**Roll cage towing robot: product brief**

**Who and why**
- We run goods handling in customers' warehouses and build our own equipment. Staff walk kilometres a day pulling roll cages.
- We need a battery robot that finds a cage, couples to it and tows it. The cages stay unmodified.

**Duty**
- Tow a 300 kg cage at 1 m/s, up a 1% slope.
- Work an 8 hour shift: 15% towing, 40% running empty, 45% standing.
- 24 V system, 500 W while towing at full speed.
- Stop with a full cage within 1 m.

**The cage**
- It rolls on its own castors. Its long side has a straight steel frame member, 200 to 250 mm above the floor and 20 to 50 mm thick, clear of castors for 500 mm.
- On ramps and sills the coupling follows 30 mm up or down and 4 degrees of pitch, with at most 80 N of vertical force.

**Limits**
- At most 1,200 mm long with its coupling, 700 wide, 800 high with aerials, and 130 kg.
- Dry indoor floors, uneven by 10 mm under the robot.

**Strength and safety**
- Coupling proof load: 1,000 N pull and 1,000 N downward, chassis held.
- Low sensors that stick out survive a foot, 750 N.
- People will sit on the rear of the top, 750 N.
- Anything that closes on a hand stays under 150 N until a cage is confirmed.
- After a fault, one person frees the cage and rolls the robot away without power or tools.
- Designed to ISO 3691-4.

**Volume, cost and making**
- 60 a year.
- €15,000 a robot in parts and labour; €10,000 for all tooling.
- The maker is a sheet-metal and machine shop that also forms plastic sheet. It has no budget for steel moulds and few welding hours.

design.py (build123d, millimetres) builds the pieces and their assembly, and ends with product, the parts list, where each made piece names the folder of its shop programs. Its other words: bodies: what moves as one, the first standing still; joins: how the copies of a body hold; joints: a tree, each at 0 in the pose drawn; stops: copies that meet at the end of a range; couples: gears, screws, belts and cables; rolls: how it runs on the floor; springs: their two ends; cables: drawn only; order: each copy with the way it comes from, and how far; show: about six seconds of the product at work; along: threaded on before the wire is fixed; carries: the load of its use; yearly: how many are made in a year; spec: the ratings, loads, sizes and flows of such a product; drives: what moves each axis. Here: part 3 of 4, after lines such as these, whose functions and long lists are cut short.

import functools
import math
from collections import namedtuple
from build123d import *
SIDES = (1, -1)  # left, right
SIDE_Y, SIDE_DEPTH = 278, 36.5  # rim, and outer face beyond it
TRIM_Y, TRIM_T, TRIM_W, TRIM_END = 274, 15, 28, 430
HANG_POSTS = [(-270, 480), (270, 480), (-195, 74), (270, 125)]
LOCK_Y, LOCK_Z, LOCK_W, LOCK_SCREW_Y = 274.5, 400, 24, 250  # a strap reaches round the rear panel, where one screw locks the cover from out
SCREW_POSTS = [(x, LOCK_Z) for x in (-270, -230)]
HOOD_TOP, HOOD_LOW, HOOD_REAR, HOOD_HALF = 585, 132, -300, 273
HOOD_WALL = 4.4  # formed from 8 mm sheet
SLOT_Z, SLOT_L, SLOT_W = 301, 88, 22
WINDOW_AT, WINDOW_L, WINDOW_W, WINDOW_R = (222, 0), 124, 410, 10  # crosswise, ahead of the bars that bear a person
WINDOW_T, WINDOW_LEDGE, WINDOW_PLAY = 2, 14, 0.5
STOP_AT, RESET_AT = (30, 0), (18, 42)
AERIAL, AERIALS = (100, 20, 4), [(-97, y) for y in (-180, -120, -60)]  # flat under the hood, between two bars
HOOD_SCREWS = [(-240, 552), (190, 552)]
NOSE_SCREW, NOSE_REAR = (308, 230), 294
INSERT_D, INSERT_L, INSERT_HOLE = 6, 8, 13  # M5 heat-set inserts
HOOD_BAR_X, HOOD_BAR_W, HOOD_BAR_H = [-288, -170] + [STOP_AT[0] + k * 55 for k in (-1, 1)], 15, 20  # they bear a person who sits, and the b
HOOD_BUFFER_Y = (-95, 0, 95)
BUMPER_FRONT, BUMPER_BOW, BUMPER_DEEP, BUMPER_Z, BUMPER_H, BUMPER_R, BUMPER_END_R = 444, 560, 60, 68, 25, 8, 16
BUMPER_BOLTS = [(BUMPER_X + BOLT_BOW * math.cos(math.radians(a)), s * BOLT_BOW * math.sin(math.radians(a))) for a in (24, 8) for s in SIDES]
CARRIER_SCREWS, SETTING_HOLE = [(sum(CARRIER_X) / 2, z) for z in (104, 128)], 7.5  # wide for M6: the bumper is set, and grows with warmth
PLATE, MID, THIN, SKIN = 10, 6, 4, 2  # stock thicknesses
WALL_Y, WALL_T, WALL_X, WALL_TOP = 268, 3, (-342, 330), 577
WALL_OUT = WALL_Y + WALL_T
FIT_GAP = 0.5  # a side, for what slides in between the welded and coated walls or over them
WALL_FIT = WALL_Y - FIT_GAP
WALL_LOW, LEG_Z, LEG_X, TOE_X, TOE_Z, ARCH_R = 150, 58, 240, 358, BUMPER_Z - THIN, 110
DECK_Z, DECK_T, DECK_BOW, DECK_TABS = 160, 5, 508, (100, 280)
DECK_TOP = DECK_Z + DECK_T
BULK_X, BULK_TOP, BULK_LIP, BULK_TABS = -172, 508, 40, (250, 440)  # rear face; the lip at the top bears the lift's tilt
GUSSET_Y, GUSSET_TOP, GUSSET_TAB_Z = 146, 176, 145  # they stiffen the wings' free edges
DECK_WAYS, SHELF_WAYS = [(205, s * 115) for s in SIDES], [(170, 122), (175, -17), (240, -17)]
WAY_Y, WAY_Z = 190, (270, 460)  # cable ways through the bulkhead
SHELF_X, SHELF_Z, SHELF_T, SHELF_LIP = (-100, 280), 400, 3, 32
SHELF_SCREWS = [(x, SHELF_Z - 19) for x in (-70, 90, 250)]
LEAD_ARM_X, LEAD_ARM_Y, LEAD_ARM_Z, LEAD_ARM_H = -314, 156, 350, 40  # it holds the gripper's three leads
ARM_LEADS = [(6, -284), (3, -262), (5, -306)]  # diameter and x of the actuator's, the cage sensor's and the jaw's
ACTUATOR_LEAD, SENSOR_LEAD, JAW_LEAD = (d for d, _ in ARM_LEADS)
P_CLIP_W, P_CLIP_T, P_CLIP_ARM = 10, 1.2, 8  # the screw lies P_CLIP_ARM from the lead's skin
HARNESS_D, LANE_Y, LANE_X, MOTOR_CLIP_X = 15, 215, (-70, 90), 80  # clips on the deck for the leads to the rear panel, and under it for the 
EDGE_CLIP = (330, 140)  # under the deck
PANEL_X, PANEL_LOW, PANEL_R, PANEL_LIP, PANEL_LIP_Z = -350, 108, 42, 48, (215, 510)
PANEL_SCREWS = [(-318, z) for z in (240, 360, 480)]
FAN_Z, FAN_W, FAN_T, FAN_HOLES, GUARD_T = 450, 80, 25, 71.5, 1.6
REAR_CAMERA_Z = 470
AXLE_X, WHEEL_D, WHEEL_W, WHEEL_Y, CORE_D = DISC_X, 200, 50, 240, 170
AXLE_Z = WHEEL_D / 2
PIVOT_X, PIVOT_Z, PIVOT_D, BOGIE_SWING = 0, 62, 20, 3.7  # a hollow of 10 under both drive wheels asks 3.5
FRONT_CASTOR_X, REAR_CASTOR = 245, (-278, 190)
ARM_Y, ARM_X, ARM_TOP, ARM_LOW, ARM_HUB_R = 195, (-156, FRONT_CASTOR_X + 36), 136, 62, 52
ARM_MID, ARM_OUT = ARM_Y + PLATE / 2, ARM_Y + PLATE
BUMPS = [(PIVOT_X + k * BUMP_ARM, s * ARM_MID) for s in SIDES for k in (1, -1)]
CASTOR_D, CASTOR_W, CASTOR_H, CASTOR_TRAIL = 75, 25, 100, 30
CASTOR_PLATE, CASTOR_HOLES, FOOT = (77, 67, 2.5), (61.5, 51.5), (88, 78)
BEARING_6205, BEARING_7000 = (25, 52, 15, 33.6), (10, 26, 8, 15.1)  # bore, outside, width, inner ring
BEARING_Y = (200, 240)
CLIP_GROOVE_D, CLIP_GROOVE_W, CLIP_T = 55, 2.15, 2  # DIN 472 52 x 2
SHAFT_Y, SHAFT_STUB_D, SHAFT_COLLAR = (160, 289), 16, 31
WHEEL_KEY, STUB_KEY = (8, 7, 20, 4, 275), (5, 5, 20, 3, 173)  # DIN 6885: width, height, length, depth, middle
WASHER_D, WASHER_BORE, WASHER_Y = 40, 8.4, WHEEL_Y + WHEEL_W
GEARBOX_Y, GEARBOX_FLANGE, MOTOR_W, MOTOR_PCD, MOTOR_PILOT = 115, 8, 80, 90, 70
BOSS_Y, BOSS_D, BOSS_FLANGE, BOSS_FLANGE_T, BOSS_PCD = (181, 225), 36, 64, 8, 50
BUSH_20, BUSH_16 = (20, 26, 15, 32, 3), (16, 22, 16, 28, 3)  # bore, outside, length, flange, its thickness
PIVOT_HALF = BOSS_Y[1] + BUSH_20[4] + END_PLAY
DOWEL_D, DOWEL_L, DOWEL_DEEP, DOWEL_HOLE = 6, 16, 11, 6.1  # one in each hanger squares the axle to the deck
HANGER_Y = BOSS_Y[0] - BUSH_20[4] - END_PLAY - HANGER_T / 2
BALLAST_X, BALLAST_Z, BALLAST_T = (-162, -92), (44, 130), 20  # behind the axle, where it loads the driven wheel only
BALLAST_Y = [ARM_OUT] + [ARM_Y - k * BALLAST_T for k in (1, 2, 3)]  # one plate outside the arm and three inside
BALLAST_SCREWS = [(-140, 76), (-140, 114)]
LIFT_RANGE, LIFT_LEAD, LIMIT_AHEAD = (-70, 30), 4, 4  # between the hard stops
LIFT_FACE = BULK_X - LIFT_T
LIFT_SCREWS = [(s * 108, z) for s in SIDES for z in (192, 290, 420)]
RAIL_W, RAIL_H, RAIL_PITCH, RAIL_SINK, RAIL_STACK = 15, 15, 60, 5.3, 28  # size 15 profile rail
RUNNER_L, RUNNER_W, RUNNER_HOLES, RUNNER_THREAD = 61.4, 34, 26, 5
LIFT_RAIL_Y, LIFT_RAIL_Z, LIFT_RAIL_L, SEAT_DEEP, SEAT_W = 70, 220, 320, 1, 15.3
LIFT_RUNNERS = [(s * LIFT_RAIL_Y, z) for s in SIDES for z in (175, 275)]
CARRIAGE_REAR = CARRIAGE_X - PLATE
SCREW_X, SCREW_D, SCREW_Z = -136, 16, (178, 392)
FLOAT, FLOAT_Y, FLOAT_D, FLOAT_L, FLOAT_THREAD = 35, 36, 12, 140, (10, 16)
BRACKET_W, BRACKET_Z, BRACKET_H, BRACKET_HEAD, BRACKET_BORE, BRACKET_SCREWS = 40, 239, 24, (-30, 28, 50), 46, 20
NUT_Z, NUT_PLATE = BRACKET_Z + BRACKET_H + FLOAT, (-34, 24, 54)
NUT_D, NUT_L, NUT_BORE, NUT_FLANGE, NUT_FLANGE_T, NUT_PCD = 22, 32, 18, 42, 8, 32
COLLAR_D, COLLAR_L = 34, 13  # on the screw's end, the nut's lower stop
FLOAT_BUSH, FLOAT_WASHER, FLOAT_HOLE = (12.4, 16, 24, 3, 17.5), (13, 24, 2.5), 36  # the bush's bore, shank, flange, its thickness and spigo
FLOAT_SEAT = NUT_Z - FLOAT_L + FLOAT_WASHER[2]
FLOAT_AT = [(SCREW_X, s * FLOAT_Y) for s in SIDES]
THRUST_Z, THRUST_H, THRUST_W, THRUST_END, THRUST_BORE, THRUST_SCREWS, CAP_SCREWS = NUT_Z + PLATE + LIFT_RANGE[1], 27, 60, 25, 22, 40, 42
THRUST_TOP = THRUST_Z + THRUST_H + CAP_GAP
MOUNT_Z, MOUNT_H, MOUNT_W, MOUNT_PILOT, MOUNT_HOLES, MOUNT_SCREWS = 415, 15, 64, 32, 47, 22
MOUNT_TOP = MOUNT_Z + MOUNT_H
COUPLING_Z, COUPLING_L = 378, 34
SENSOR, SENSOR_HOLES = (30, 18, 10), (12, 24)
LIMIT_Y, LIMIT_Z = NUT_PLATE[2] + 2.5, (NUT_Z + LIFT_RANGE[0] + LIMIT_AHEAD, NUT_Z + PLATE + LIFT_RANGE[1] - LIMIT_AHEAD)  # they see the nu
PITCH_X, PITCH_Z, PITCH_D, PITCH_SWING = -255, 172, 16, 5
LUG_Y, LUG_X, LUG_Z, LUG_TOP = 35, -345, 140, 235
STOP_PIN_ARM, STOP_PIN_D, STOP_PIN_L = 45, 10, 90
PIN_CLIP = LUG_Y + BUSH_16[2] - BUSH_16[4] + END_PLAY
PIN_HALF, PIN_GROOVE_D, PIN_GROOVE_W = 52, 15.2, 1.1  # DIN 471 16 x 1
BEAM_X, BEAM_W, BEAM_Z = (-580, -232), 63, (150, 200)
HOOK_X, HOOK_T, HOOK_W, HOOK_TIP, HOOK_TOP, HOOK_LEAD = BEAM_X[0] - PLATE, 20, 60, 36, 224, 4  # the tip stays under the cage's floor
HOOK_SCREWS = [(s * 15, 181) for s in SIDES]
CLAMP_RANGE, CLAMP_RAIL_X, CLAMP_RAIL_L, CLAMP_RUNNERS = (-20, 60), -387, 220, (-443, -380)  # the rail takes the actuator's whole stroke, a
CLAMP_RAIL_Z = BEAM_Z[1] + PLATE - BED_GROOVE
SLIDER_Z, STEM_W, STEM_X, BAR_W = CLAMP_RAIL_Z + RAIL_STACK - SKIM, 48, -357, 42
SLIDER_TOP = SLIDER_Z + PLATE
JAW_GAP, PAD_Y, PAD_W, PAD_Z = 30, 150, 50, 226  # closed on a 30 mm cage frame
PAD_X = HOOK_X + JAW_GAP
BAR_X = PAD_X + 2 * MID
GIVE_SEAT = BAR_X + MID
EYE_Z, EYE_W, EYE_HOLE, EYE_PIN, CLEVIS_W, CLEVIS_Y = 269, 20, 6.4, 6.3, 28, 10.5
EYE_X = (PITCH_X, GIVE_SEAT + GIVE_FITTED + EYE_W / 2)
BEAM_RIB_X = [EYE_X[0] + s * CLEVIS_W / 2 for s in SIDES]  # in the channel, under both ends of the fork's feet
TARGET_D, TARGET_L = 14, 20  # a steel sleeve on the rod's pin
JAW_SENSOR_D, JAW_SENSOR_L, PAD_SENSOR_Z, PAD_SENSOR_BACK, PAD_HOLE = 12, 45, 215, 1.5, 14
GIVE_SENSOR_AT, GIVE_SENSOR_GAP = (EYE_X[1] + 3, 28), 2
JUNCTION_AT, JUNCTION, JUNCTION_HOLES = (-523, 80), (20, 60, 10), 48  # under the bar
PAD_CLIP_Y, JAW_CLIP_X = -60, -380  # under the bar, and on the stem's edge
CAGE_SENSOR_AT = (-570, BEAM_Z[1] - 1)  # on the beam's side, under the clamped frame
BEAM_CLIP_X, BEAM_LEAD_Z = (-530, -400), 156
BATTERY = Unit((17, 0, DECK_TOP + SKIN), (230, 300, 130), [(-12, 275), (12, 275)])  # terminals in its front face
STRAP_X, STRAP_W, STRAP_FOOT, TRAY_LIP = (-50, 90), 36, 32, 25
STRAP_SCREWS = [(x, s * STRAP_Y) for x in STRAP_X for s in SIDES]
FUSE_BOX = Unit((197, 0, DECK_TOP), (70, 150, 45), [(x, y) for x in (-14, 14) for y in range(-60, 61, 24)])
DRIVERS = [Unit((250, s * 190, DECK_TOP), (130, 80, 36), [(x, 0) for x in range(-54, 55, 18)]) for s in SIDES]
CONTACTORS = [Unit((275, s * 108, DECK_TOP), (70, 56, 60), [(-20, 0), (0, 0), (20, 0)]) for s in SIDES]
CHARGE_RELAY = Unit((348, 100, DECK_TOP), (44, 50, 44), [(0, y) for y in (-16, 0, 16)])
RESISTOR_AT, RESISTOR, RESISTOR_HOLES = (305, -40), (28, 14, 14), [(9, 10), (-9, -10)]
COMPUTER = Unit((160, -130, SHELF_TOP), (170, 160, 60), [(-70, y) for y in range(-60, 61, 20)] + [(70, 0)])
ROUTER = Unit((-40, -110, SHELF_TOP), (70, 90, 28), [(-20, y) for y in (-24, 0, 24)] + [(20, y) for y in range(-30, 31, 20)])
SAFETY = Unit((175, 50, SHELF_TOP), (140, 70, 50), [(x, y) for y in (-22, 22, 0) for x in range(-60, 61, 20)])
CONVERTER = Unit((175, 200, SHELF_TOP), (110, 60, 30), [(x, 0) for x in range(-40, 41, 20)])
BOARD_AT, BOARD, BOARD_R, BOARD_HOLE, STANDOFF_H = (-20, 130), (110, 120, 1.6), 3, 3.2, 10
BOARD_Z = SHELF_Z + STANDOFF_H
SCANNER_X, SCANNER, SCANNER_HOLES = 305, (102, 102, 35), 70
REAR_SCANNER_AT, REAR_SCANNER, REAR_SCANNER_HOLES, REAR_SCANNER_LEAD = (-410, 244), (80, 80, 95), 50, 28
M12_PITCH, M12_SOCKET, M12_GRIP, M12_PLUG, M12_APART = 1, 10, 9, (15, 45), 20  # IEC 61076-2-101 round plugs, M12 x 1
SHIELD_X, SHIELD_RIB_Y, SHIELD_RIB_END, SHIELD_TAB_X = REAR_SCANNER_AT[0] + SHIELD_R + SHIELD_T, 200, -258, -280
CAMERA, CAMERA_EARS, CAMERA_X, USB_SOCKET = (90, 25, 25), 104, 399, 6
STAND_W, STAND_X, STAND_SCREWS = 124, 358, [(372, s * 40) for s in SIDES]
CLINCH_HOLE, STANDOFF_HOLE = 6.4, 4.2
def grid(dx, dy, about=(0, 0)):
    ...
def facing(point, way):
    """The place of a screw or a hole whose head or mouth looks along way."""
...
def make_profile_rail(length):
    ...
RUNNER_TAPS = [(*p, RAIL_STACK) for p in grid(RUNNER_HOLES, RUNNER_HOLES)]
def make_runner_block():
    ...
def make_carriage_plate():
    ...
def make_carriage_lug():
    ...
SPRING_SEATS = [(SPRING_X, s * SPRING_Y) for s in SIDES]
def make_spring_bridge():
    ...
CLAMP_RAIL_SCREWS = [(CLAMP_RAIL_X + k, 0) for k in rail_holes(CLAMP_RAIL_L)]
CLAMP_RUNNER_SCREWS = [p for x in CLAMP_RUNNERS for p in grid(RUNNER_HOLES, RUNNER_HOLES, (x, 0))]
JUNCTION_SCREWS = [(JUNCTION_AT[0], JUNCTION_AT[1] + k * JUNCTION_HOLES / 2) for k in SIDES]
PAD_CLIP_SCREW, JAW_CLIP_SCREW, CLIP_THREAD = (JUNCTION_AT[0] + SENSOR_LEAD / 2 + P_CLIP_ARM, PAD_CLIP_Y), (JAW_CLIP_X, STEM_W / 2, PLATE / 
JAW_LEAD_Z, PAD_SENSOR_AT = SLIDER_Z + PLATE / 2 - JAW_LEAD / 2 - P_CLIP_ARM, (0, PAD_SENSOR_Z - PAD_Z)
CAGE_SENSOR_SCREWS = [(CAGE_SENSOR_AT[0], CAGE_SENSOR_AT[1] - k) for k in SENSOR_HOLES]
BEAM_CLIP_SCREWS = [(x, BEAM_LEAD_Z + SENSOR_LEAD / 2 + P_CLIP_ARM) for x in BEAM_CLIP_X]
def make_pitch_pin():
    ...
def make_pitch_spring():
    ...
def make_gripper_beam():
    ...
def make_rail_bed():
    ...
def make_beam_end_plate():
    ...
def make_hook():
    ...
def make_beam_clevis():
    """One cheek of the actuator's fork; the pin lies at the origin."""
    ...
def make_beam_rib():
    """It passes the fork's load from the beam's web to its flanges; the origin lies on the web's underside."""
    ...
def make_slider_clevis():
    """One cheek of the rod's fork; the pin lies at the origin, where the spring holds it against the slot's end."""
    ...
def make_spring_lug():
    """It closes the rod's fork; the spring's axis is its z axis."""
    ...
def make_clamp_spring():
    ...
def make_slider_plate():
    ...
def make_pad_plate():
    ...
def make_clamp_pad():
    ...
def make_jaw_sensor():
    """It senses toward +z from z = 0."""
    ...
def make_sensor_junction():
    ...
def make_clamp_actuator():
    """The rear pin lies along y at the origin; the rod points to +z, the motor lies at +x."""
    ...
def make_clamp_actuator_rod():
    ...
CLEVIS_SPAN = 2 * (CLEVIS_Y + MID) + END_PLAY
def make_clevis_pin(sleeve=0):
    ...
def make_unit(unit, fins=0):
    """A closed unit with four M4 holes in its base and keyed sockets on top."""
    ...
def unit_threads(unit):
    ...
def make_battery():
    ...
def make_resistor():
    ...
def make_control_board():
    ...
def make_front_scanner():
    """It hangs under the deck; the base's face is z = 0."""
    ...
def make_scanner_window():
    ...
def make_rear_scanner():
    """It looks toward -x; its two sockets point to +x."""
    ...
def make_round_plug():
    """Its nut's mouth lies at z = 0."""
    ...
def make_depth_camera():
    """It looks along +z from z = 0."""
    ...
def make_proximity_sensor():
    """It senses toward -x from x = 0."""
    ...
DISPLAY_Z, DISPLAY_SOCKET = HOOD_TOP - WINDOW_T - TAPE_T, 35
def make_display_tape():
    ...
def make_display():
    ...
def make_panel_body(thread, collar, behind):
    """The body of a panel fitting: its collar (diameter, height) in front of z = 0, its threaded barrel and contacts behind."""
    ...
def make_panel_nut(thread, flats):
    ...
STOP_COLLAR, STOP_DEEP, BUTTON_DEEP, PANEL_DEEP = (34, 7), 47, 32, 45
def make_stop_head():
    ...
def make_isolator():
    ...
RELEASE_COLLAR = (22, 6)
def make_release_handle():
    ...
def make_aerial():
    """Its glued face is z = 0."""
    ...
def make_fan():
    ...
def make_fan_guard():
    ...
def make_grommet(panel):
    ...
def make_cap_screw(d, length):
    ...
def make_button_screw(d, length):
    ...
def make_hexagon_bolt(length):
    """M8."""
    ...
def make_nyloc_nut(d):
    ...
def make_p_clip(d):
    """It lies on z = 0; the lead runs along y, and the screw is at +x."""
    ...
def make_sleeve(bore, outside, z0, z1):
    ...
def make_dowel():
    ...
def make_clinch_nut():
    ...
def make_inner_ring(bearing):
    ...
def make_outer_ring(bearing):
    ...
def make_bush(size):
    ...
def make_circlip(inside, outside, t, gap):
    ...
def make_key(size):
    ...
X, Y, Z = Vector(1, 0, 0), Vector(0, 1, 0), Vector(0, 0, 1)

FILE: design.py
def across(x):
    """For plates drawn across and up: their z = 0 lies at x, and z points forward."""
    return Plane.YZ.offset(x).location


def along(y):
    """For plates drawn forward and up: their z = 0 lies at y, and z points to the right."""
    return Plane.XZ.offset(-y).location


def plate_at(s, inner, t):
    return along(inner + t if s > 0 else -inner)


def on_axle(s, x=AXLE_X, z=AXLE_Z):
    """For round pieces of either side: z points outward, -y up."""
    return Location((x, 0, z), (0, 0, 90 - 90 * s)) * Rotation(-90, 0, 0)


def on_pivot(s):
    return on_axle(s, PIVOT_X, PIVOT_Z)


def boss_at(s):
    return on_pivot(s) * Rotation(0, 0, 180)


def on_hood(at):
    return Pos(*at, HOOD_TOP)


def under_hood(at):
    return facing((*at, HOOD_TOP - HOOD_WALL), -Z)


def on_left_face(at, y, x_dir=X):
    return Plane((at[0], y, at[1]), x_dir=x_dir, z_dir=Y).location


def under_slider(at, below=0):
    return Plane((*at, SLIDER_Z - below), x_dir=X, z_dir=-Z).location


def on_deck(at, z, toward):
    """For a clip on the deck's top or underside, with its screw toward that way."""
    return Plane((*at, z), x_dir=toward, z_dir=Z if z > DECK_Z else -Z).location


def upright_rail(y, z):
    return Plane((LIFT_FACE + SEAT_DEEP, y, z), x_dir=Z, z_dir=-X).location


CASTORS = [(FRONT_CASTOR_X, s * ARM_MID, CASTOR_H) for s in SIDES] + [(REAR_CASTOR[0], s * REAR_CASTOR[1], CASTOR_H) for s in SIDES]
PANEL_IN, GIVE_SENSOR_TOP = PANEL_X + SKIN, EYE_Z - TARGET_D / 2 - GIVE_SENSOR_GAP
SAFETY_PLUGS, DATA_PLUGS = ([Vector(at) + on + X * (M12_SOCKET - M12_GRIP) for at in REAR_SCANNERS] for on in SCANNER_SOCKETS)

if __name__ == "__main__":
    wall, grommets, shaft, washer = make_side_wall(), [make_grommet(t) for t in (DECK_T, THIN, SHELF_T)], make_wheel_shaft(), make_end_washer()
    runner, sensor, camera, insert = make_runner_block(), make_proximity_sensor(), make_depth_camera(), make_sleeve(5, INSERT_D, -INSERT_L, 0)
    castor_plate, castor_fork, castor_wheel = make_castor_plate(), make_castor_fork(), make_castor_wheel()
    assembly = Compound(children=[
        Location() * make_bulkhead(),  # Bulkhead-1
        Pos(0, 0, DECK_Z) * make_deck(),  # Deck-1
        *[plate_at(s, WALL_Y, WALL_T) * wall for s in SIDES],  # Side wall
        *[plate_at(s, GUSSET_Y, THIN) * make_wing_gusset() for s in SIDES],  # Wing gusset
        plate_at(1, LEAD_ARM_Y, THIN) * make_lead_arm(),  # Lead arm-1
        *[Pos(*at) * make_scanner_guard() for at in REAR_SCANNERS],  # Scanner guard
        *[plate_at(s, SHIELD_RIB_Y, THIN) * make_guard_rib() for s in SIDES],  # Guard rib
        *[Pos(*at, DECK_Z) * grommets[0] for at in DECK_WAYS],  # Deck grommet
        *[across(BULK_X) * Pos(*at) * grommets[1] for at in BULK_WAYS],  # Bulkhead grommet
        *[Pos(*at, DECK_Z) * make_bump_stop() for at in BUMPS],  # Bump stop
        *[along(s * HANGER_Y) * Pos(PIVOT_X, PIVOT_Z) * make_pivot_hanger() for s in SIDES],  # Pivot hanger
        *[Pos(*at, DECK_Z - DOWEL_DEEP) * make_dowel() for at in DOWELS],  # Hanger dowel
        *[Pos(*at, DECK_TOP) * make_cap_screw(8, 20) for at in HANGER_HOLES],  # Hanger screw
        on_pivot(1) * make_pivot_shaft(),  # Pivot shaft-1

        *[facing((PIVOT_X, s * HANGER_Y, PIVOT_Z - PIVOT_D / 2 - 12), -Z) * make_sleeve(0, 6, -12, 0) for s in SIDES],  # Pivot set screw
        *[on_pivot(s) * Pos(0, 0, PIVOT_HALF) * washer for s in SIDES],  # End washer
        *[on_pivot(s) * Pos(0, 0, PIVOT_HALF + THIN) * make_button_screw(8, 20) for s in SIDES],  # End screw

        *[plate_at(s, ARM_Y, PLATE) * make_bogie_arm() for s in SIDES],  # Bogie arm
        *[Pos(*at) * make_castor_foot() for at in CASTORS[:2]],  # Castor foot
        *[boss_at(s) * make_pivot_boss() for s in SIDES],  # Pivot boss
        *[boss_at(s) * Pos(*at, ARM_OUT + BOSS_FLANGE_T) * make_cap_screw(6, 16) for s in SIDES for at in BOSS_SCREWS],  # Boss screw
        *[facing((PIVOT_X, s * y, PIVOT_Z), Y * s * k) * make_bush(BUSH_20) for s in SIDES for y, k in zip(BOSS_Y, (-1, 1))],  # Pivot bush
        *[plate_at(s, y, BALLAST_T) * make_ballast_plate() for s in SIDES for y in BALLAST_Y],  # Ballast plate
        *[facing((x, s * BALLAST_Y[-1], z), Y * -s) * make_cap_screw(8, 100) for s in SIDES for x, z in BALLAST_SCREWS],  # Ballast screw
        *[facing((x, s * (BALLAST_Y[0] + BALLAST_T), z), Y * s) * make_nyloc_nut(8) for s in SIDES for x, z in BALLAST_SCREWS],  # Ballast nut
        *[on_axle(s) * make_bearing_housing() for s in SIDES],  # Bearing housing
        *[on_axle(s) * Pos(0, 0, y) * make_outer_ring(BEARING_6205) for s in SIDES for y in BEARING_Y],  # Wheel bearing outer ring
        *[on_axle(s) * Pos(0, 0, y) * make_inner_ring(BEARING_6205) for s in SIDES for y in BEARING_Y],  # Wheel bearing inner ring
        *[on_axle(s) * Pos(0, 0, BEARING_Y[0] - CLIP_T) * make_circlip(46, CLIP_GROOVE_D, CLIP_T, 8) for s in SIDES],  # Housing circlip
        *[on_axle(s) * shaft for s in SIDES],  # Wheel shaft
        *[on_axle(s) * Pos(BEARING_6205[0] / 2 - WHEEL_KEY[3], 0, WHEEL_KEY[4]) * make_key(WHEEL_KEY) for s in SIDES],  # Wheel key
        *[on_axle(s) * Pos(SHAFT_STUB_D / 2 - STUB_KEY[3], 0, STUB_KEY[4]) * make_key(STUB_KEY) for s in SIDES],  # Gearbox key
        *[on_axle(s) * make_wheel_spacer() for s in SIDES],  # Wheel spacer
        *[on_axle(s) * make_wheel_core() for s in SIDES],  # Wheel core
        *[on_axle(s) * make_tyre() for s in SIDES],  # Tyre
        *[on_axle(s) * make_sleeve(CORE_D - BAND_GRIP, BAND_D, WHEEL_Y, WASHER_Y) for s in SIDES],  # Tyre band
        *[on_axle(s) * Pos(0, 0, WASHER_Y) * make_wheel_washer() for s in SIDES],  # Wheel washer
        *[on_axle(s) * Pos(0, 0, WASHER_Y + MID) * make_button_screw(8, 20) for s in SIDES],  # End screw
        *[on_axle(s) * make_gearbox_case() for s in SIDES],  # Wheel gearbox case
        *[on_axle(s) * make_gearbox_output() for s in SIDES],  # Wheel gearbox output
        *[on_axle(s) * make_gearbox_input() for s in SIDES],  # Wheel gearbox input
        *[on_axle(s) * facing((*at, GEARBOX_FACE), -Z) * make_cap_screw(6, 30) for s in SIDES for at in HOUSING_SCREWS],  # Gearbox screw
        *[on_axle(s) * make_motor_stator() for s in SIDES],  # Wheel motor stator
        *[on_axle(s) * make_motor_rotor() for s in SIDES],  # Wheel motor rotor
        *[on_axle(s) * make_motor_brake() for s in SIDES],  # Wheel brake
        *[on_axle(s) * Rotation(0, 0, 90 + 90 * s) * make_brake_lever() for s in SIDES],  # Brake lever
        *[on_axle(s) * make_motor_encoder() for s in SIDES],  # Wheel encoder
        *[on_axle(s) * facing((*at, GEARBOX_Y - 8), -Z) * make_cap_screw(5, 16) for s in SIDES for at in MOTOR_SCREWS],  # Motor screw
        *[Pos(*at) * castor_plate for at in CASTORS],  # Castor plate
        *[Pos(*at) * castor_fork for at in CASTORS],  # Castor fork
        *[Pos(*at) * Location(CASTOR_AXLE, (90, 0, 0)) * castor_wheel for at in CASTORS],  # Castor wheel
        *[facing((*p, CASTOR_H - CASTOR_PLATE[2]), -Z) * make_hexagon_bolt(12) for at in CASTORS[:2] for p in grid(*CASTOR_HOLES, at)],  # Castor bolt with thread lock
        *[facing((*at, CASTOR_H - CASTOR_PLATE[2]), -Z) * make_hexagon_bolt(20) for at in REAR_CASTOR_HOLES],  # Rear castor bolt
        *[Pos(*at, WING_Z + THIN) * make_nyloc_nut(8) for at in REAR_CASTOR_HOLES],  # Castor nut

        across(LIFT_FACE) * make_lift_plate(),  # Lift plate-1
        *[across(BULK_X + THIN) * Pos(*at) * make_cap_screw(8, 16) for at in LIFT_SCREWS],  # Lift plate screw
        *[upright_rail(s * LIFT_RAIL_Y, LIFT_RAIL_Z) * make_profile_rail(LIFT_RAIL_L) for s in SIDES],  # Lift rail
        *[facing((LIFT_FACE + SEAT_DEEP - RAIL_H + RAIL_SINK, *at), -X) * make_cap_screw(4, 20) for at in LIFT_RAIL_SCREWS],  # Lift rail screw
        *[upright_rail(*at) * runner for at in LIFT_RUNNERS],  # Lift block
        *[Plane((BULK_X, LIMIT_Y, z), x_dir=Y, z_dir=X).location * sensor for z in LIMIT_Z],  # Limit sensor
        *[facing((BULK_X + SENSOR[2], *at), X) * make_cap_screw(3, 16) for at in LIMIT_SCREWS],  # Sensor screw
        Pos(SCREW_X, 0, THRUST_Z) * make_thrust_block(),  # Thrust block-1
        Pos(SCREW_X, 0, MOUNT_Z) * make_motor_mount(),  # Motor mount-1
        *[facing((LIFT_FACE, *at), -X) * make_cap_screw(6, 25) for at in LIFT_BLOCK_SCREWS],  # Block screw
        *[Pos(SCREW_X, 0, THRUST_TOP - k * BEARING_7000[2]) * make_outer_ring(BEARING_7000) for k in (2, 1)],  # Screw bearing outer ring
        *[Pos(SCREW_X, 0, THRUST_TOP - k * BEARING_7000[2]) * make_inner_ring(BEARING_7000) for k in (2, 1)],  # Screw bearing inner ring
        Pos(SCREW_X, 0, THRUST_TOP) * make_bearing_cap(),  # Bearing cap-1
        *[Pos(SCREW_X, s * CAP_SCREWS / 2, THRUST_TOP + THIN) * make_cap_screw(4, 12) for s in SIDES],  # Cap screw
        Pos(SCREW_X, 0, 0) * make_lead_screw(),  # Lead screw-1
        Pos(SCREW_X, 0, THRUST_TOP) * make_lock_nut(),  # Lock nut-1
        Pos(SCREW_X, 0, COUPLING_Z) * make_coupling(),  # Coupling-1
        Pos(SCREW_X, 0, MOUNT_TOP) * make_lift_motor(),  # Lift motor-1
        Pos(SCREW_X, 0, MOUNT_TOP) * make_lift_motor_shaft(),  # Lift motor shaft-1
        *[Pos(*at, MOUNT_TOP + 6) * make_cap_screw(5, 16) for at in grid(MOUNT_HOLES, MOUNT_HOLES, (SCREW_X, 0))],  # Motor screw
        Pos(SCREW_X, 0, NUT_Z) * make_nut_plate(),  # Nut plate-1
        Pos(SCREW_X, 0, NUT_Z) * make_lead_nut(),  # Lead nut-1
        *[facing((SCREW_X + x, y, NUT_Z - NUT_FLANGE_T), -Z) * make_cap_screw(5, 16) for x, y in NUT_SCREWS],  # Nut screw
        Pos(SCREW_X, 0, NUT_Z - NUT_L + LIFT_RANGE[0]) * make_sleeve(SCREW_D, COLLAR_D, -COLLAR_L, 0),  # Stop collar-1
        *[Pos(*at, NUT_Z) * make_float_bolt() for at in FLOAT_AT],  # Float bolt
        *[Pos(*at, NUT_Z - FLOAT_L) * make_sleeve(*FLOAT_WASHER[:2], 0, FLOAT_WASHER[2]) for at in FLOAT_AT],  # Float washer
        *[Pos(*at, FLOAT_SEAT) * make_float_spring() for at in FLOAT_AT],  # Float spring
        Pos(SCREW_X, 0, BRACKET_Z) * make_nut_bracket(),  # Nut bracket-1
        *[Pos(*at, BRACKET_Z) * make_float_bush() for at in FLOAT_AT],  # Float bush
        across(CARRIAGE_REAR) * make_carriage_plate(),  # Carriage plate-1
        *[plate_at(s, LUG_Y, PLATE) * make_carriage_lug() for s in SIDES],  # Carriage lug
        Pos(0, 0, LUG_Z - MID) * make_spring_bridge(),  # Spring bridge-1
        *[facing((CARRIAGE_REAR, *at), -X) * make_cap_screw(4, 14) for at in LIFT_RUNNER_SCREWS],  # Carriage screw
        *[facing((CARRIAGE_REAR, *at), -X) * make_cap_screw(8, 25) for at in BRACKET_HOLES],  # Bracket screw
        *[facing((PITCH_X, s * LUG_Y, PITCH_Z), Y * -s) * make_bush(BUSH_16) for s in SIDES],  # Pitch bush
        *[facing((*at, z), Z * k) * make_cap_screw(6, 6) for z, k in ((LUG_Z, 1), (BEAM_Z[1] - THIN, -1)) for at in SPRING_SEATS],  # Spring seat screw
        *[Pos(*at, LUG_Z) * make_pitch_spring() for at in SPRING_SEATS],  # Pitch spring

        Location() * make_gripper_beam(),  # Gripper beam-1
        across(HOOK_X) * make_beam_end_plate(),  # Beam end plate-1
        *[plate_at(s, CLEVIS_Y, MID) * Pos(EYE_X[0], EYE_Z) * make_beam_clevis() for s in SIDES],  # Beam clevis
        *[across(x - MID / 2) * Pos(0, BEAM_Z[1] - THIN) * make_beam_rib() for x in BEAM_RIB_X],  # Beam rib
        on_axle(1, PITCH_X, PITCH_Z) * make_pitch_pin(),  # Pitch pin-1
        *[on_axle(s, PITCH_X, PITCH_Z) * Pos(0, 0, PIN_CLIP) * make_circlip(PIN_GROOVE_D, 20.5, 1, 3) for s in SIDES],  # Pin circlip
        on_axle(1, PITCH_X - STOP_PIN_ARM, PITCH_Z) * Pos(0, 0, -STOP_PIN_L / 2) * Rotation(0, 0, 90) * make_circlip(STOP_PIN_D - 4, STOP_PIN_D, STOP_PIN_L, 1),  # Stop pin-1
        across(HOOK_X) * make_hook(),  # Hook-1
        *[facing((HOOK_X - HOOK_T, *at), -X) * make_cap_screw(8, 30) for at in HOOK_SCREWS],  # Hook screw
        Pos(CLAMP_RAIL_X, 0, BEAM_Z[1]) * make_rail_bed(),  # Rail bed-1
        Pos(CLAMP_RAIL_X, 0, CLAMP_RAIL_Z) * make_profile_rail(CLAMP_RAIL_L),  # Clamp rail-1
        *[Pos(*at, CLAMP_RAIL_Z + RAIL_H - RAIL_SINK) * make_cap_screw(4, 16) for at in CLAMP_RAIL_SCREWS],  # Clamp rail screw
        *[Pos(x, 0, CLAMP_RAIL_Z) * runner for x in CLAMP_RUNNERS],  # Clamp block
        Pos(0, 0, SLIDER_Z) * make_slider_plate(),  # Slider plate-1
        *[Pos(*at, SLIDER_TOP) * make_cap_screw(4, 14) for at in CLAMP_RUNNER_SCREWS],  # Slider screw
        *[plate_at(s, CLEVIS_Y, MID) * Pos(EYE_X[1], EYE_Z) * make_slider_clevis() for s in SIDES],  # Slider clevis
        across(BAR_X) * Pos(0, EYE_Z) * make_spring_lug(),  # Spring lug-1
        facing((GIVE_SEAT, 0, EYE_Z), X) * make_cap_screw(6, 6),  # Spring seat screw-5
        facing((GIVE_SEAT, 0, EYE_Z), X) * make_clamp_spring(),  # Clamp spring-1
        *[across(PAD_X + MID) * Pos(s * PAD_Y, PAD_Z) * make_pad_plate() for s in SIDES],  # Pad plate
        *[across(PAD_X) * Pos(s * PAD_Y, PAD_Z) * make_clamp_pad() for s in SIDES],  # Clamp pad
        *[facing((PAD_X + PAD_SENSOR_BACK, s * PAD_Y, PAD_SENSOR_Z), -X) * make_jaw_sensor() for s in SIDES],  # Jaw sensor
        Pos(*GIVE_SENSOR_AT, GIVE_SENSOR_TOP) * make_jaw_sensor(),  # Jaw sensor-3
        *[facing((BAR_X, s * PAD_Y, PAD_SENSOR_Z), X) * make_panel_nut(JAW_SENSOR_D, 17) for s in SIDES],  # Sensor nut
        under_slider(GIVE_SENSOR_AT) * make_panel_nut(JAW_SENSOR_D, 17),  # Sensor nut-3
        Pos(*JUNCTION_AT, SLIDER_Z) * make_sensor_junction(),  # Sensor junction-1
        on_left_face(CAGE_SENSOR_AT, BEAM_W / 2, -Z) * sensor,  # Cage sensor-1
        *[on_left_face(at, BEAM_W / 2 + SENSOR[2]) * make_cap_screw(3, 16) for at in CAGE_SENSOR_SCREWS],  # Sensor screw
        *[under_slider(at, JUNCTION[2]) * make_cap_screw(3, 16) for at in JUNCTION_SCREWS],  # Sensor screw
        on_left_face((ARM_LEADS[0][1], LEAD_ARM_Z), LEAD_ARM_Y + THIN) * make_p_clip(ACTUATOR_LEAD),  # Actuator lead clip-1
        on_left_face((ARM_LEADS[1][1], LEAD_ARM_Z), LEAD_ARM_Y + THIN) * make_p_clip(SENSOR_LEAD),  # Sensor lead clip-1
        *[on_left_face((x, BEAM_LEAD_Z), BEAM_W / 2, Z) * make_p_clip(SENSOR_LEAD) for x in BEAM_CLIP_X],  # Sensor lead clip
        under_slider((JUNCTION_AT[0], PAD_CLIP_Y)) * make_p_clip(SENSOR_LEAD),  # Sensor lead clip-4
        on_left_face((ARM_LEADS[2][1], LEAD_ARM_Z), LEAD_ARM_Y + THIN) * make_p_clip(JAW_LEAD),  # Jaw lead clip-1
        on_left_face((JAW_CLIP_X, JAW_LEAD_Z), STEM_W / 2, Z) * make_p_clip(JAW_LEAD),  # Jaw lead clip-2
        *[on_left_face(at, y + 2 * P_CLIP_T) * make_button_screw(4, 8) for y, places in ((LEAD_ARM_Y + THIN, ARM_CLIP_SCREWS), (BEAM_W / 2, BEAM_CLIP_SCREWS)) for at in places],  # Clip screw
        under_slider(PAD_CLIP_SCREW, 2 * P_CLIP_T) * make_button_screw(4, 8),  # Clip screw-6
        on_left_face((JAW_CLIP_X, SLIDER_Z + PLATE / 2), STEM_W / 2 + 2 * P_CLIP_T) * make_button_screw(4, 8),  # Clip screw-7
        Location((EYE_X[0], 0, EYE_Z), (0, -90, 0)) * make_clamp_actuator(),  # Clamp actuator-1
        Location((EYE_X[1], 0, EYE_Z), (0, -90, 0)) * make_clamp_actuator_rod(),  # Clamp actuator rod-1
        on_left_face((EYE_X[0], EYE_Z), CLEVIS_Y + MID) * make_clevis_pin(),  # Clevis pin-1
        on_left_face((EYE_X[1], EYE_Z), CLEVIS_Y + MID + TARGET_L) * make_clevis_pin(TARGET_L),  # Rod pin-1
        on_left_face((EYE_X[1], EYE_Z), CLEVIS_Y + MID) * make_sleeve(EYE_HOLE, TARGET_D, 0, TARGET_L),  # Pin sleeve-1
        *[on_axle(-1, x, EYE_Z) * Pos(0, 0, CLEVIS_SPAN - CLEVIS_Y - MID) * make_circlip(5, 11, 0.7, 4.1) for x in EYE_X],  # Clevis clip

        Location() * make_battery_tray(),  # Battery tray-1
        Pos(*BATTERY.at) * make_battery(),  # Battery-1
        *[Pos(x, 0, BATTERY.at[2] + BATTERY.size[2]) * make_battery_cushion() for x in STRAP_X],  # Battery cushion
        *[Pos(x, 0, 0) * make_battery_strap() for x in STRAP_X],  # Battery strap
        *[Pos(*at, DECK_TOP + 2 * SKIN) * make_cap_screw(6, 10) for at in STRAP_SCREWS],  # Strap screw
        Pos(*FUSE_BOX.at) * make_unit(FUSE_BOX),  # Fuse box-1
        *[Pos(*unit.at) * make_unit(DRIVERS[0]) for unit in DRIVERS],  # Wheel driver
        *[Pos(*unit.at) * make_unit(CONTACTORS[0]) for unit in CONTACTORS],  # Contactor
        Pos(*CHARGE_RELAY.at) * make_unit(CHARGE_RELAY),  # Charge relay-1
        *[facing((*at, DECK_Z), -Z) * make_button_screw(4, 12) for at in DECK_UNIT_SCREWS],  # Deck unit screw
        Pos(*RESISTOR_AT, DECK_TOP) * make_resistor(),  # Precharge resistor-1
        *[Pos(*at, DECK_TOP + 2) * make_cap_screw(3, 6) for at in RESISTOR_SCREWS],  # Resistor screw
        *[on_deck(at, z, Y * math.copysign(1, k * at[1])) * make_p_clip(HARNESS_D) for z, k, places in ((DECK_TOP, -1, LANE_CLIPS), (DECK_Z, 1, MOTOR_CLIPS)) for at in places],  # Harness clip
        on_deck(EDGE_CLIP, DECK_Z, -X) * make_p_clip(SENSOR_LEAD),  # Sensor lead clip-5
        *[on_deck(at, z, X) * Pos(0, 0, 2 * P_CLIP_T) * make_button_screw(4, 8) for z, places in ((DECK_TOP, LANE_SCREWS), (DECK_Z, MOTOR_CLIP_SCREWS + [EDGE_CLIP_SCREW])) for at in places],  # Clip screw
        Pos(SCANNER_X, 0, DECK_Z) * make_front_scanner(),  # Front scanner-1
        Pos(SCANNER_X, 0, DECK_Z - SCANNER[2]) * make_scanner_window(),  # Scanner window-1
        *[Pos(*at, DECK_TOP) * make_cap_screw(5, 16) for at in SCANNER_SCREWS],  # Scanner screw
        *[Pos(*at) * make_rear_scanner() for at in REAR_SCANNERS],  # Rear scanner
        *[facing(at, X) * make_round_plug() for at in SAFETY_PLUGS],  # Scanner plug
        *[facing(at, X) * make_round_plug() for at in DATA_PLUGS],  # Ethernet plug
        *[facing((*at, WING_Z), -Z) * make_button_screw(4, 12) for at in REAR_SCANNER_SCREWS],  # Rear scanner screw
        Location() * make_camera_stand(),  # Camera stand-1
        *[Pos(*at, DECK_TOP + WALL_T) * make_cap_screw(6, 10) for at in STAND_SCREWS],  # Stand screw
        across(CAMERA_X) * Pos(0, SLOT_Z) * camera,  # Depth camera-1
        across(PANEL_IN) * Location((0, REAR_CAMERA_Z, 0), (0, 180, 0)) * camera,  # Depth camera-2
        *[facing((x, s * CAMERA_EARS / 2, z), X * k) * make_button_screw(4, 10) for x, z, k in ((CAMERA_X + WALL_T, SLOT_Z, 1), (PANEL_X, REAR_CAMERA_Z, -1)) for s in SIDES],  # Camera screw
        Location() * make_shelf(),  # Shelf-1
        *[facing((x, s * (WALL_FIT - SHELF_T), z), Y * -s) * make_clinch_nut() for s in SIDES for x, z in SHELF_SCREWS],  # Clinch nut
        *[facing((x, s * WALL_Y, z), Y * -s) * make_clinch_nut() for s in SIDES for x, z in PANEL_SCREWS],  # Clinch nut
        *[facing((PANEL_IN, *at), X) * make_clinch_nut() for at in LOCK_NUTS],  # Clinch nut
        *[Pos(*at, SHELF_Z) * grommets[2] for at in SHELF_WAYS],  # Shelf grommet
        *[facing((x, s * WALL_OUT, z), Y * s) * make_button_screw(5, 10) for s in SIDES for x, z in SHELF_SCREWS],  # Shelf screw
        Pos(*COMPUTER.at) * make_unit(COMPUTER, 14),  # Computer-1
        Pos(*ROUTER.at) * make_unit(ROUTER),  # Router-1
        Pos(*SAFETY.at) * make_unit(SAFETY),  # Safety controller-1
        Pos(*CONVERTER.at) * make_unit(CONVERTER),  # Converter-1
        *[facing((*at, SHELF_Z), -Z) * make_button_screw(4, 10) for at in SHELF_UNIT_SCREWS],  # Shelf unit screw
        *[Pos(*at, SHELF_Z) * make_sleeve(3, STANDOFF_HOLE, 0, STANDOFF_H) for at in BOARD_SCREWS],  # Standoff
        Pos(*BOARD_AT, BOARD_Z) * make_control_board(),  # Control board-1
        *[Pos(*at, BOARD_Z + BOARD[2]) * make_cap_screw(3, 6) for at in BOARD_SCREWS],  # Board screw

        Location() * make_bumper_carrier(),  # Bumper carrier-1
        Pos(0, 0, BUMPER_Z) * make_bumper_rail(),  # Bumper rail-1
        Pos(0, 0, BUMPER_Z) * make_safety_edge(),  # Safety edge-1
        *[facing((*at, TOE_Z), -Z) * make_button_screw(6, 16) for at in BUMPER_BOLTS],  # Bumper screw
        *[facing((x, s * WALL_OUT, z), Y * s) * make_button_screw(6, 16) for s in SIDES for x, z in CARRIER_SCREWS],  # Carrier screw
        *[facing((x, s * (WALL_FIT - THIN), z), Y * -s) * make_nyloc_nut(6) for s in SIDES for x, z in CARRIER_SCREWS],  # Carrier nut
        Location() * make_rear_panel(),  # Rear panel-1
        *[facing((x, s * (WALL_OUT + FIT_GAP + SKIN), z), Y * s) * make_button_screw(5, 10) for s in SIDES for x, z in PANEL_SCREWS],  # Panel screw
        across(PANEL_IN) * Pos(WAY_Y, FAN_Z) * make_fan(),  # Fan-1
        *[facing((PANEL_X, *at), -X) * make_button_screw(4, 10) for at in FAN_SCREWS],  # Fan screw
        across(PANEL_IN + FAN_T) * Pos(WAY_Y, FAN_Z) * make_fan_guard(),  # Fan guard-1
        *[facing((PANEL_IN + FAN_T + GUARD_T, *at), X) * make_button_screw(4, 10) for at in FAN_SCREWS],  # Fan screw
        facing((PANEL_X, -WAY_Y, WAY_Z[0]), -X) * make_isolator(),  # Isolator-1
        facing((PANEL_X, WAY_Y, WAY_Z[0]), -X) * make_panel_body(24, (36, 8), PANEL_DEEP),  # Charging socket-1
        facing((PANEL_IN, WAY_Y, WAY_Z[0]), X) * make_panel_nut(24, 30),  # Socket nut-1
        facing((PANEL_IN, -WAY_Y, WAY_Z[0]), X) * make_panel_nut(22, 28),  # Switch nut-1
        *[facing((PANEL_X, *at), -X) * make_panel_body(16, RELEASE_COLLAR, PANEL_DEEP) for at in RELEASES],  # Release body
        *[facing((PANEL_X, *at), -X) * make_release_handle() for at in RELEASES],  # Release handle
        *[facing((PANEL_IN, *at), X) * make_panel_nut(16, 19) for at in RELEASES],  # Button nut

        *[Pos(x, 0, z) * make_hood_bar() for x, z in HOOD_BARS],  # Hood bar
        *[facing((x, y, z + HOOD_BAR_H / 2), -Z) * make_bump_stop() for x, z in HOOD_BARS for y in HOOD_BUFFER_Y],  # Bump stop
        *[facing((x, s * WALL_OUT, z), Y * s) * make_button_screw(5, 12) for s in SIDES for x, z in HOOD_BARS],  # Bar screw
        Location() * make_hood(),  # Hood-1
        *[Plane((x, s * WALL_Y, z), x_dir=X * -s, z_dir=Y * s).location * make_hood_block() for s in SIDES for x, z in HOOD_SCREWS],  # Hood block
        *[Location((0, 0, NOSE_SCREW[1]), (90 - 90 * s, 0, 0)) * make_nose_block() for s in SIDES],  # Nose block
        *[facing((x, s * WALL_Y, z), Y * s) * insert for s in SIDES for x, z in HOOD_SCREWS + [NOSE_SCREW]],  # Hood insert
        *[facing((x, s * WALL_OUT, z), Y * s) * make_button_screw(5, 10) for s in SIDES for x, z in HOOD_SCREWS + [NOSE_SCREW]],  # Hood screw
        Pos(*WINDOW_AT, HOOD_TOP - WINDOW_T) * make_display_window(),  # Display window-1
        Pos(*WINDOW_AT, DISPLAY_Z) * make_display_tape(),  # Display tape-1
        Pos(*WINDOW_AT, DISPLAY_Z) * make_display(),  # Display-1
        on_hood(STOP_AT) * make_panel_body(22, STOP_COLLAR, STOP_DEEP),  # Emergency stop body-1
        on_hood(STOP_AT) * make_stop_head(),  # Emergency stop head-1
        under_hood(STOP_AT) * make_panel_nut(22, 28),  # Switch nut-2
        on_hood(RESET_AT) * make_panel_body(16, (20, 5), BUTTON_DEEP),  # Reset button-1
        under_hood(RESET_AT) * make_panel_nut(16, 19),  # Button nut-3
        *[Pos(*at, HOOD_TOP - HOOD_WALL) * make_aerial() for at in AERIALS],  # Aerial
        Plane((0, SIDE_Y, 0), x_dir=-X, z_dir=Y).location * make_left_cover(),  # Left cover-1
        along(-SIDE_Y) * make_right_cover(),  # Right cover-1
        *[plate_at(s, TRIM_Y, TRIM_T) * make_trim_band() for s in SIDES],  # Trim band
        *[facing((x, s * WALL_OUT, z), Y * s) * make_hanging_post() for s in SIDES for x, z in HANG_POSTS],  # Hanging post
        *[facing((x, s * (LOCK_Y + SKIN), z), Y * s) * make_screw_post() for s in SIDES for x, z in SCREW_POSTS],  # Screw post
        *[facing((x, s * (LOCK_Y + SKIN), z), Y * -s) * insert for s in SIDES for x, z in SCREW_POSTS],  # Post insert
        *[Location((0, 0, LOCK_Z), (90 - 90 * s, 0, 0)) * make_cover_strap() for s in SIDES],  # Cover strap
        *[facing((x, s * LOCK_Y, z), Y * -s) * make_button_screw(5, 10) for s in SIDES for x, z in SCREW_POSTS],  # Post screw
        *[facing((PANEL_X - SKIN, *at), -X) * make_button_screw(5, 10) for at in LOCK_NUTS],  # Cover screw
    ])


# ---------------------------------------------------------------- product

NAMES = ("left", "right")
HOOD_COLOUR, COVER_COLOUR, COAT, ZINC = "#4b5363 plastic", "#f4f4f2 plastic", "#23252a paint", "zinc steel"
STEEL, ALLOY, SHAFTING = "mild steel S235", "aluminium 6061-T6", "hardened shaft steel"


def xyz(v):
    return [round(c, 3) + 0 for c in v]


def joint(name, kind, on, moves, at, axis, span=None, **more):
    return {"name": name, "type": kind, "on": on, "moves": moves, "at": xyz(at), "axis": xyz(axis), **({"range": list(span)} if span else {}), **more}


def copies(name, first, last=None):
    return [f"{name}-{k}" for k in range(first, (last or first) + 1)]


def of_side(i, *kinds):
    """The left (0) or right (1) copies of pieces, each given by its name or as (name, copies a side)."""
    return [c for name, n in ((k, 1) if isinstance(k, str) else k for k in kinds) for c in copies(name, i * n + 1, (i + 1) * n)]


def made(material, finish, *names):
    return {name: {"folder": name.lower().replace(" ", "_"), "material": material, "finish": finish} for name in names}


def standard(size, *names, **more):
    return {name: {"bought": size, **more} for name in names}


def bought(name, material, finish, grams, tapped_holes=None):
    return {"bought": name, "material": material, "finish": finish, "grams": grams} | ({"threads": tapped_holes} if tapped_holes else {})


def barrel(d, pitch, length=14):
    return threads(d, [(0, 0, 0)], (0, 0, -1), length, True, pitch)


def panel_nut(d, pitch):
    return bought(f"panel nut M{d} x {pitch}", "brass", "nickel", round(d / 3), threads(d, [(0, 0, 0)], (0, 0, 1), 4, pitch=pitch))


MOTOR = "flat brushless servo motor 24 V 400 W 3000 rpm, 80 flange, with spring brake 1 N m, hand release lever and safety encoder (1024 pulses, and a sine channel for PL d on a second socket)"
GEARBOX = "planetary gearbox 30:1, two stages, 45 N m, input with clamp collar 14, keyed hollow output 16"
CASTOR = "swivel castor 75 x 25, polyurethane on a ball bearing, plate 77 x 67, 100 high, 80 kg"
LIFT_RAIL, CLAMP_RAIL = (f"profile rail and carriage 15, standard, {length} long, 11.4 kN" for length in (LIFT_RAIL_L, CLAMP_RAIL_L))
LEAD_SCREW = "trapezoidal lead screw Tr16 x 4, self-locking, with machined end and bronze flange nut"
LIFT_MOTOR = "planetary gear motor 24 V 60 W, 10:1, 300 rpm, 1.7 N m, with encoder"
ACTUATOR = "electric linear actuator 24 V 3 A, 1500 N, 12 mm/s, stroke 80, self-locking, with end switches, potentiometer and cable-operated quick release"
TYRE = "press-on traction tyre 200 x 50, soft polyurethane 75 Shore A on a steel band, bore 170"
FRONT_SCANNER = "safety laser scanner 270 degrees, PL d, two safety outputs, inputs for the choice of field, and Ethernet, 24 V 7 W"
STOP_BUTTON = "emergency stop button, low collar, 22 mm hole, 40 mm head, 2 NC"
RELEASE = "locking pull handle M16 for a Bowden cable, travel 25, with switch 1 NC"
SCREW_BEARING = "angular contact ball bearing 7000 A, 10 x 26 x 8, sealed, of a matched back-to-back pair, C0 2.3 kN"

PIECES = {
    **made("ABS", COVER_COLOUR, "Left cover", "Right cover", "Hanging post", "Screw post"),
    **made("ABS", HOOD_COLOUR, "Hood", "Trim band", "Hood block", "Nose block"),
    **made("polycarbonate (PC)", "#15171c plastic", "Display window"),
    **made("ABS", "#3a404c plastic", "Bumper rail"),
    **made("acetal (POM)", "white plastic", "Float bush"),
    **made("aluminium 5052-H32", "#4b5363 paint", "Rear panel"),
    **made("aluminium 5052-H32", "aluminium", "Shelf", "Battery tray"),
    **made("aluminium 5052-H32", COAT, "Camera stand"),
    **made(STEEL, COAT, "Bulkhead", "Deck", "Side wall", "Wing gusset", "Lead arm", "Scanner guard", "Guard rib", "Bumper carrier", "Bogie arm", "Castor foot"),
    **made(STEEL, ZINC, "Ballast plate", "Battery strap", "End washer", "Wheel washer", "Bearing cap", "Pivot boss", "Wheel spacer", "Carriage plate", "Carriage lug", "Spring bridge",
           "Gripper beam", "Beam end plate", "Beam clevis", "Beam rib", "Slider plate", "Slider clevis", "Spring lug", "Pad plate", "Rail bed", "Nut plate", "Cover strap"),
    **made(ALLOY, "aluminium", "Pivot hanger", "Bearing housing", "Wheel core", "Lift plate", "Thrust block", "Motor mount", "Nut bracket", "Hood bar"),
    **made(SHAFTING, "ground steel", "Pivot shaft", "Pitch pin"),
    **made("steel C45", "ground steel", "Wheel shaft"),
    **made("alloy steel 42CrMo4", "blackened steel", "Hook"),
    **made("spring steel", "blackened steel", "Pitch spring", "Float spring", "Clamp spring"),
    **made("rubber NBR", "black rubber", "Clamp pad"),
    **made("FR4", "green", "Control board"),

    "Tyre": bought(TYRE, "polyurethane rubber", "#2b2b2e rubber", 420),
    "Tyre band": bought(TYRE, "steel", "steel", 640),
    "Wheel motor stator": bought(MOTOR, "steel", "black paint", 1150),
    "Wheel motor rotor": bought(MOTOR, "steel", "steel", 520),
    "Wheel brake": bought(MOTOR, "steel", "zinc steel", 380),
    "Brake lever": bought(MOTOR, "steel", "zinc steel", 20),
    "Wheel encoder": bought(MOTOR, "aluminium", "black plastic", 90),
    "Wheel gearbox case": bought(GEARBOX, "steel", "aluminium", 1120, threads(5, [(*p, GEARBOX_Y) for p in MOTOR_SCREWS], (0, 0, 1), 12)),
    "Wheel gearbox output": bought(GEARBOX, "steel", "steel", 480),
    "Wheel gearbox input": bought(GEARBOX, "steel", "steel", 45),
    "Castor plate": bought(CASTOR, "zinc steel", ZINC, 153),
    "Castor fork": bought(CASTOR, "zinc steel", ZINC, 194),
    "Castor wheel": bought(CASTOR, "polyurethane rubber", "grey", 87),
    "Bump stop": bought("rubber buffer 20 x 15, one stud M6 x 8", "rubber", "black rubber", 12, threads(6, [(0, 0, 0)], (0, 0, 1), 8, True)),
    "Pivot bush": bought("flanged sintered bush 20 x 26 x 15, flange 32 x 3", "sintered bronze", "bronze", 27),
    "Pitch bush": bought("flanged sintered bush 16 x 22 x 16, flange 28 x 3", "sintered bronze", "bronze", 24),
    "Housing circlip": bought("bore circlip DIN 472 52 x 2, groove 55 x 2.15", "spring steel", "blackened steel", 9),
    "Pin circlip": bought("circlip DIN 471 for a shaft of 16", "spring steel", "blackened steel", 1),
    "Wheel key": bought("key DIN 6885 form A, 8 x 7 x 20", "steel C45", "steel", 8),
    "Gearbox key": bought("key DIN 6885 form A, 5 x 5 x 20", "steel C45", "steel", 4),
    "Lift rail": bought(LIFT_RAIL, "bearing steel", "ground steel", 464),
    "Lift block": bought(LIFT_RAIL, "bearing steel", "ground steel", 180, threads(4, RUNNER_TAPS, (0, 0, -1), RUNNER_THREAD)),
    "Clamp rail": bought(CLAMP_RAIL, "bearing steel", "ground steel", 319),
    "Clamp block": bought(CLAMP_RAIL, "bearing steel", "ground steel", 180, threads(4, RUNNER_TAPS, (0, 0, -1), RUNNER_THREAD)),
    "Lead screw": bought(LEAD_SCREW, "steel C45", "steel", 240, threads(10, [(0, 0, THRUST_TOP + 10)], (0, 0, -1), 11, True, 1)),
    "Lead nut": bought(LEAD_SCREW, "bronze", "bronze", 115),
    "Screw bearing outer ring": bought(SCREW_BEARING, "bearing steel", "ground steel", 14),
    "Screw bearing inner ring": bought(SCREW_BEARING, "bearing steel", "ground steel", 6),
    "Stop collar": bought("clamp collar 16 x 34 x 13", "steel", "blackened steel", 68),
    "Float bolt": bought("stripper bolt 12 x 140, thread M10 x 16, ground", "alloy steel 42CrMo4", "ground steel", 150, threads(FLOAT_THREAD[0], [(0, 0, FLOAT_THREAD[1])], (0, 0, -1), FLOAT_THREAD[1], True)),
    "Lock nut": bought("bearing lock nut M10 x 1 with set screw", "steel", "blackened steel", 9, threads(10, [(0, 0, 0)], (0, 0, 1), 9, pitch=1)),
    "Coupling": bought("jaw coupling 25 x 34, clamp hubs 8 and 10, 5 N m", "aluminium", "aluminium", 35),
    "Lift motor": bought(LIFT_MOTOR, "steel", "black paint", 1150),
    "Lift motor shaft": bought(LIFT_MOTOR, "steel", "steel", 35),
    "Clamp actuator": bought(ACTUATOR, "aluminium and zinc", "aluminium", 900),
    "Clamp actuator rod": bought(ACTUATOR, "stainless steel", "chrome", 250),
    "Stop pin": bought("slotted spring pin ISO 8752, 10 x 90", "spring steel", "blackened steel", 34),
    "Clevis pin": bought("hardened clevis pin 6.3 x 36 with groove 5", "alloy steel 42CrMo4", "blackened steel", 10),
    "Rod pin": bought("hardened clevis pin 6.3 x 56 with groove 5", "alloy steel 42CrMo4", "blackened steel", 15),
    "Pin sleeve": bought("steel spacer 6.4 x 14 x 20", "steel", ZINC, 19),
    "Actuator lead clip": bought("nylon P-clip 6 mm, 10 wide, M4, black", "PA6", "black plastic", 0.6),
    "Sensor lead clip": bought("nylon P-clip 3 mm, 10 wide, M4, black", "PA6", "black plastic", 0.5),
    "Jaw lead clip": bought("nylon P-clip 5 mm, 10 wide, M4, black", "PA6", "black plastic", 0.6),
    "Harness clip": bought("nylon P-clip 15 mm, 10 wide, M4, black", "PA6", "black plastic", 1.2),
    "Deck grommet": bought("rubber grommet 42 in a hole of 50, panel 5", "rubber", "black rubber", 10),
    "Shelf grommet": bought("rubber grommet 42 in a hole of 50, panel 3", "rubber", "black rubber", 8),
    "Bulkhead grommet": bought("rubber grommet 42 in a hole of 50, panel 4", "rubber", "black rubber", 9),

    "Battery": bought("lithium battery pack 25.9 V 80 Ah, 100 A peak, with protection board and thermistor", "ABS", "#27364d plastic", 14000),
    "Fuse box": bought("fuse box 32 V: main fuse 63 A, 30 A charging, 2 x 30 A drives, 10 A logic, 10 A gripper, negative bar", "PA6", "black plastic", 450, unit_threads(FUSE_BOX)),
    "Wheel driver": bought("servo driver 24 V 20 A, 30 A peak, separate logic supply, CAN, safe torque off", "aluminium", "#1e5aa0 paint", 480, unit_threads(DRIVERS[0])),
    "Contactor": bought("DC contactor 24 V 80 A with mirror contact", "PA6", "grey plastic", 350, unit_threads(CONTACTORS[0])),
    "Charge relay": bought("DC power relay, coil 24 V, 1 NO 40 A at 32 V", "PA6", "black plastic", 120, unit_threads(CHARGE_RELAY)),
    "Precharge resistor": bought("wire-wound resistor 100 ohm 25 W in an aluminium case", "aluminium", "aluminium", 16),
    "Computer": bought("embedded AI computer 24 V 40 W, passively cooled", "aluminium", "dark grey paint", 1600, unit_threads(COMPUTER)),
    "Router": bought("wireless router with five-port switch 24 V 6 W, powered over Ethernet", "aluminium", "aluminium", 280, unit_threads(ROUTER)),
    "Safety controller": bought("two-channel safety controller 24 V 8 W, PL d, with speed and direction monitor for two sine encoders and two-pole tested brake outputs of 2 A", "PC", "#e0b400 plastic", 560, unit_threads(SAFETY)),
    "Converter": bought("isolated DC converter 18-36 V to 24 V 150 W", "aluminium", "aluminium", 350, unit_threads(CONVERTER)),
    "Front scanner": bought(FRONT_SCANNER, "aluminium", "black paint", 650, threads(5, [(*p, 0) for p in grid(SCANNER_HOLES, SCANNER_HOLES)], (0, 0, -1), 12)),
    "Scanner window": bought(FRONT_SCANNER, "PC", "#101014 plastic", 150),
    "Rear scanner": bought("compact safety laser scanner 270 degrees, PL d, two safety outputs, inputs for the choice of field, and Ethernet, 24 V 6 W", "aluminium", "black paint", 800,
                           threads(4, [(k * REAR_SCANNER_HOLES / 2, 0, 0) for k in SIDES], (0, 0, 1), 10) + threads(12, SCANNER_SOCKETS, (1, 0, 0), M12_SOCKET, True, M12_PITCH)),
    "Scanner plug": bought("straight plug M12 x 1, A-coded, 8 poles, moulded on its lead", "TPE", "black plastic", 18, threads(12, [(0, 0, 0)], (0, 0, 1), M12_GRIP, pitch=M12_PITCH)),
    "Ethernet plug": bought("straight plug M12 x 1, D-coded, 4 poles, moulded on its lead", "TPE", "#2c8a4a plastic", 18, threads(12, [(0, 0, 0)], (0, 0, 1), M12_GRIP, pitch=M12_PITCH)),
    "Safety edge": bought("self-adhesive safety edge 25 x 40, overtravel 28, two contact strips with 8k2 end resistor, made to length with closed ends", "rubber EPDM", "#3a404c rubber", 320),
    "Depth camera": bought("stereo depth camera with inertial unit, USB 5 V 2 W", "aluminium", "#101014 paint", 75, threads(4, [(s * CAMERA_EARS / 2, 0, 0) for s in SIDES], (0, 0, -1), 8)),
    "Limit sensor": bought("inductive proximity sensor 24 V PNP, block 30 x 18 x 10", "PBT", "#e07818 plastic", 20),
    "Cage sensor": bought("inductive safety sensor 24 V, PL d, two safety outputs, range 4, block 30 x 18 x 10", "PBT", "#e0b400 plastic", 20),
    "Jaw sensor": bought("inductive safety sensor 24 V, PL d, two safety outputs, range 4, barrel M12 x 1 x 45", "brass", "nickel", 22, barrel(JAW_SENSOR_D, M12_PITCH, JAW_SENSOR_L)),
    "Sensor junction": bought("potted junction for three four-core sensor leads and one trunk lead, 60 x 20 x 10, 24 V 2 A", "PBT", "black plastic", 20),
    "Display": bought("bar status display 14 inch, USB 5 V 5 W", "aluminium", "black paint", 520),
    "Battery cushion": bought("self-adhesive EPDM foam strip 30 x 6", "foam", "black", 7),
    "Display tape": bought("double-sided acrylic foam tape 6 x 1", "foam", "black", 4),
    "Fan": bought("axial fan 80 x 80 x 25, 24 V 2.4 W, 64 m3/h, with M4 inserts", "PBT", "black plastic", 74, threads(4, [(*p, 0) for p in grid(FAN_HOLES, FAN_HOLES)], (0, 0, 1), FAN_T)),
    "Fan guard": bought("wire finger guard 80 x 80", "steel", "chrome", 12),
    "Isolator": bought("battery isolator switch 22 mm, 48 V 63 A", "PA6", "black plastic", 90, barrel(22, 1.5)),
    "Charging socket": bought("keyed charging socket 24 mm, 30 V 30 A, with two pilot contacts", "zinc", "nickel", 60, barrel(24, 1.5)),
    "Release body": bought(RELEASE, "zinc", "nickel", 60, barrel(16, 1)),
    "Release handle": bought(RELEASE, "PA6", "black plastic", 20),
    "Emergency stop body": bought(STOP_BUTTON, "PA6", "#d9d6c8 plastic", 42, barrel(22, 1.5)),
    "Emergency stop head": bought(STOP_BUTTON, "PA6", "#c0202c plastic", 14),
    "Reset button": bought("push button 16 mm, 24 V, 1 NO", "brass", "#30343c plastic", 14, barrel(16, 1)),
    "Aerial": bought("flat self-adhesive aerial 100 x 20 x 4 for the router's bands, with lead", "ABS", "black plastic", 12),
    "Switch nut": panel_nut(22, 1.5),
    "Socket nut": panel_nut(24, 1.5),
    "Button nut": panel_nut(16, 1),
    "Sensor nut": panel_nut(JAW_SENSOR_D, M12_PITCH),

    # Screws that go into tapped metal in the running gear, the lift and the gripper are set with medium thread lock; none touches ABS.
    **standard("BEARING 6205", "Wheel bearing outer ring", "Wheel bearing inner ring"),
    **standard("ISO4762 M3x6", "Board screw", "Resistor screw"),
    **standard("ISO4762 M3x16", "Sensor screw"),
    **standard("ISO4762 M4x12", "Cap screw"),
    **standard("ISO4762 M4x14", "Carriage screw", "Slider screw"),
    **standard("ISO4762 M4x16", "Clamp rail screw"),
    **standard("ISO4762 M4x20", "Lift rail screw"),
    **standard("ISO4762 M5x16", "Motor screw", "Scanner screw", "Nut screw"),
    **standard("ISO4762 M6x6", "Spring seat screw"),
    **standard("ISO4762 M6x10", "Strap screw", "Stand screw"),
    **standard("ISO4762 M6x16", "Boss screw"),
    **standard("ISO4762 M6x25", "Block screw"),
    **standard("ISO4762 M6x30", "Gearbox screw"),
    **standard("ISO4762 M8x16", "Lift plate screw"),
    **standard("ISO4762 M8x20", "Hanger screw"),
    **standard("ISO4762 M8x25", "Bracket screw"),
    **standard("ISO4762 M8x30", "Hook screw"),
    **standard("ISO4762 M8x100", "Ballast screw"),
    **standard("ISO7380 M4x8", "Clip screw"),
    **standard("ISO7380 M4x10", "Camera screw", "Shelf unit screw", "Fan screw"),
    **standard("ISO7380 M4x12", "Deck unit screw", "Rear scanner screw"),
    **standard("ISO7380 M5x10", "Shelf screw", "Panel screw", "Hood screw", "Post screw", "Cover screw"),
    **standard("ISO7380 M5x12", "Bar screw"),
    **standard("ISO7380 M6x16", "Carrier screw", "Bumper screw"),
    **standard("ISO7380 M8x20", "End screw"),
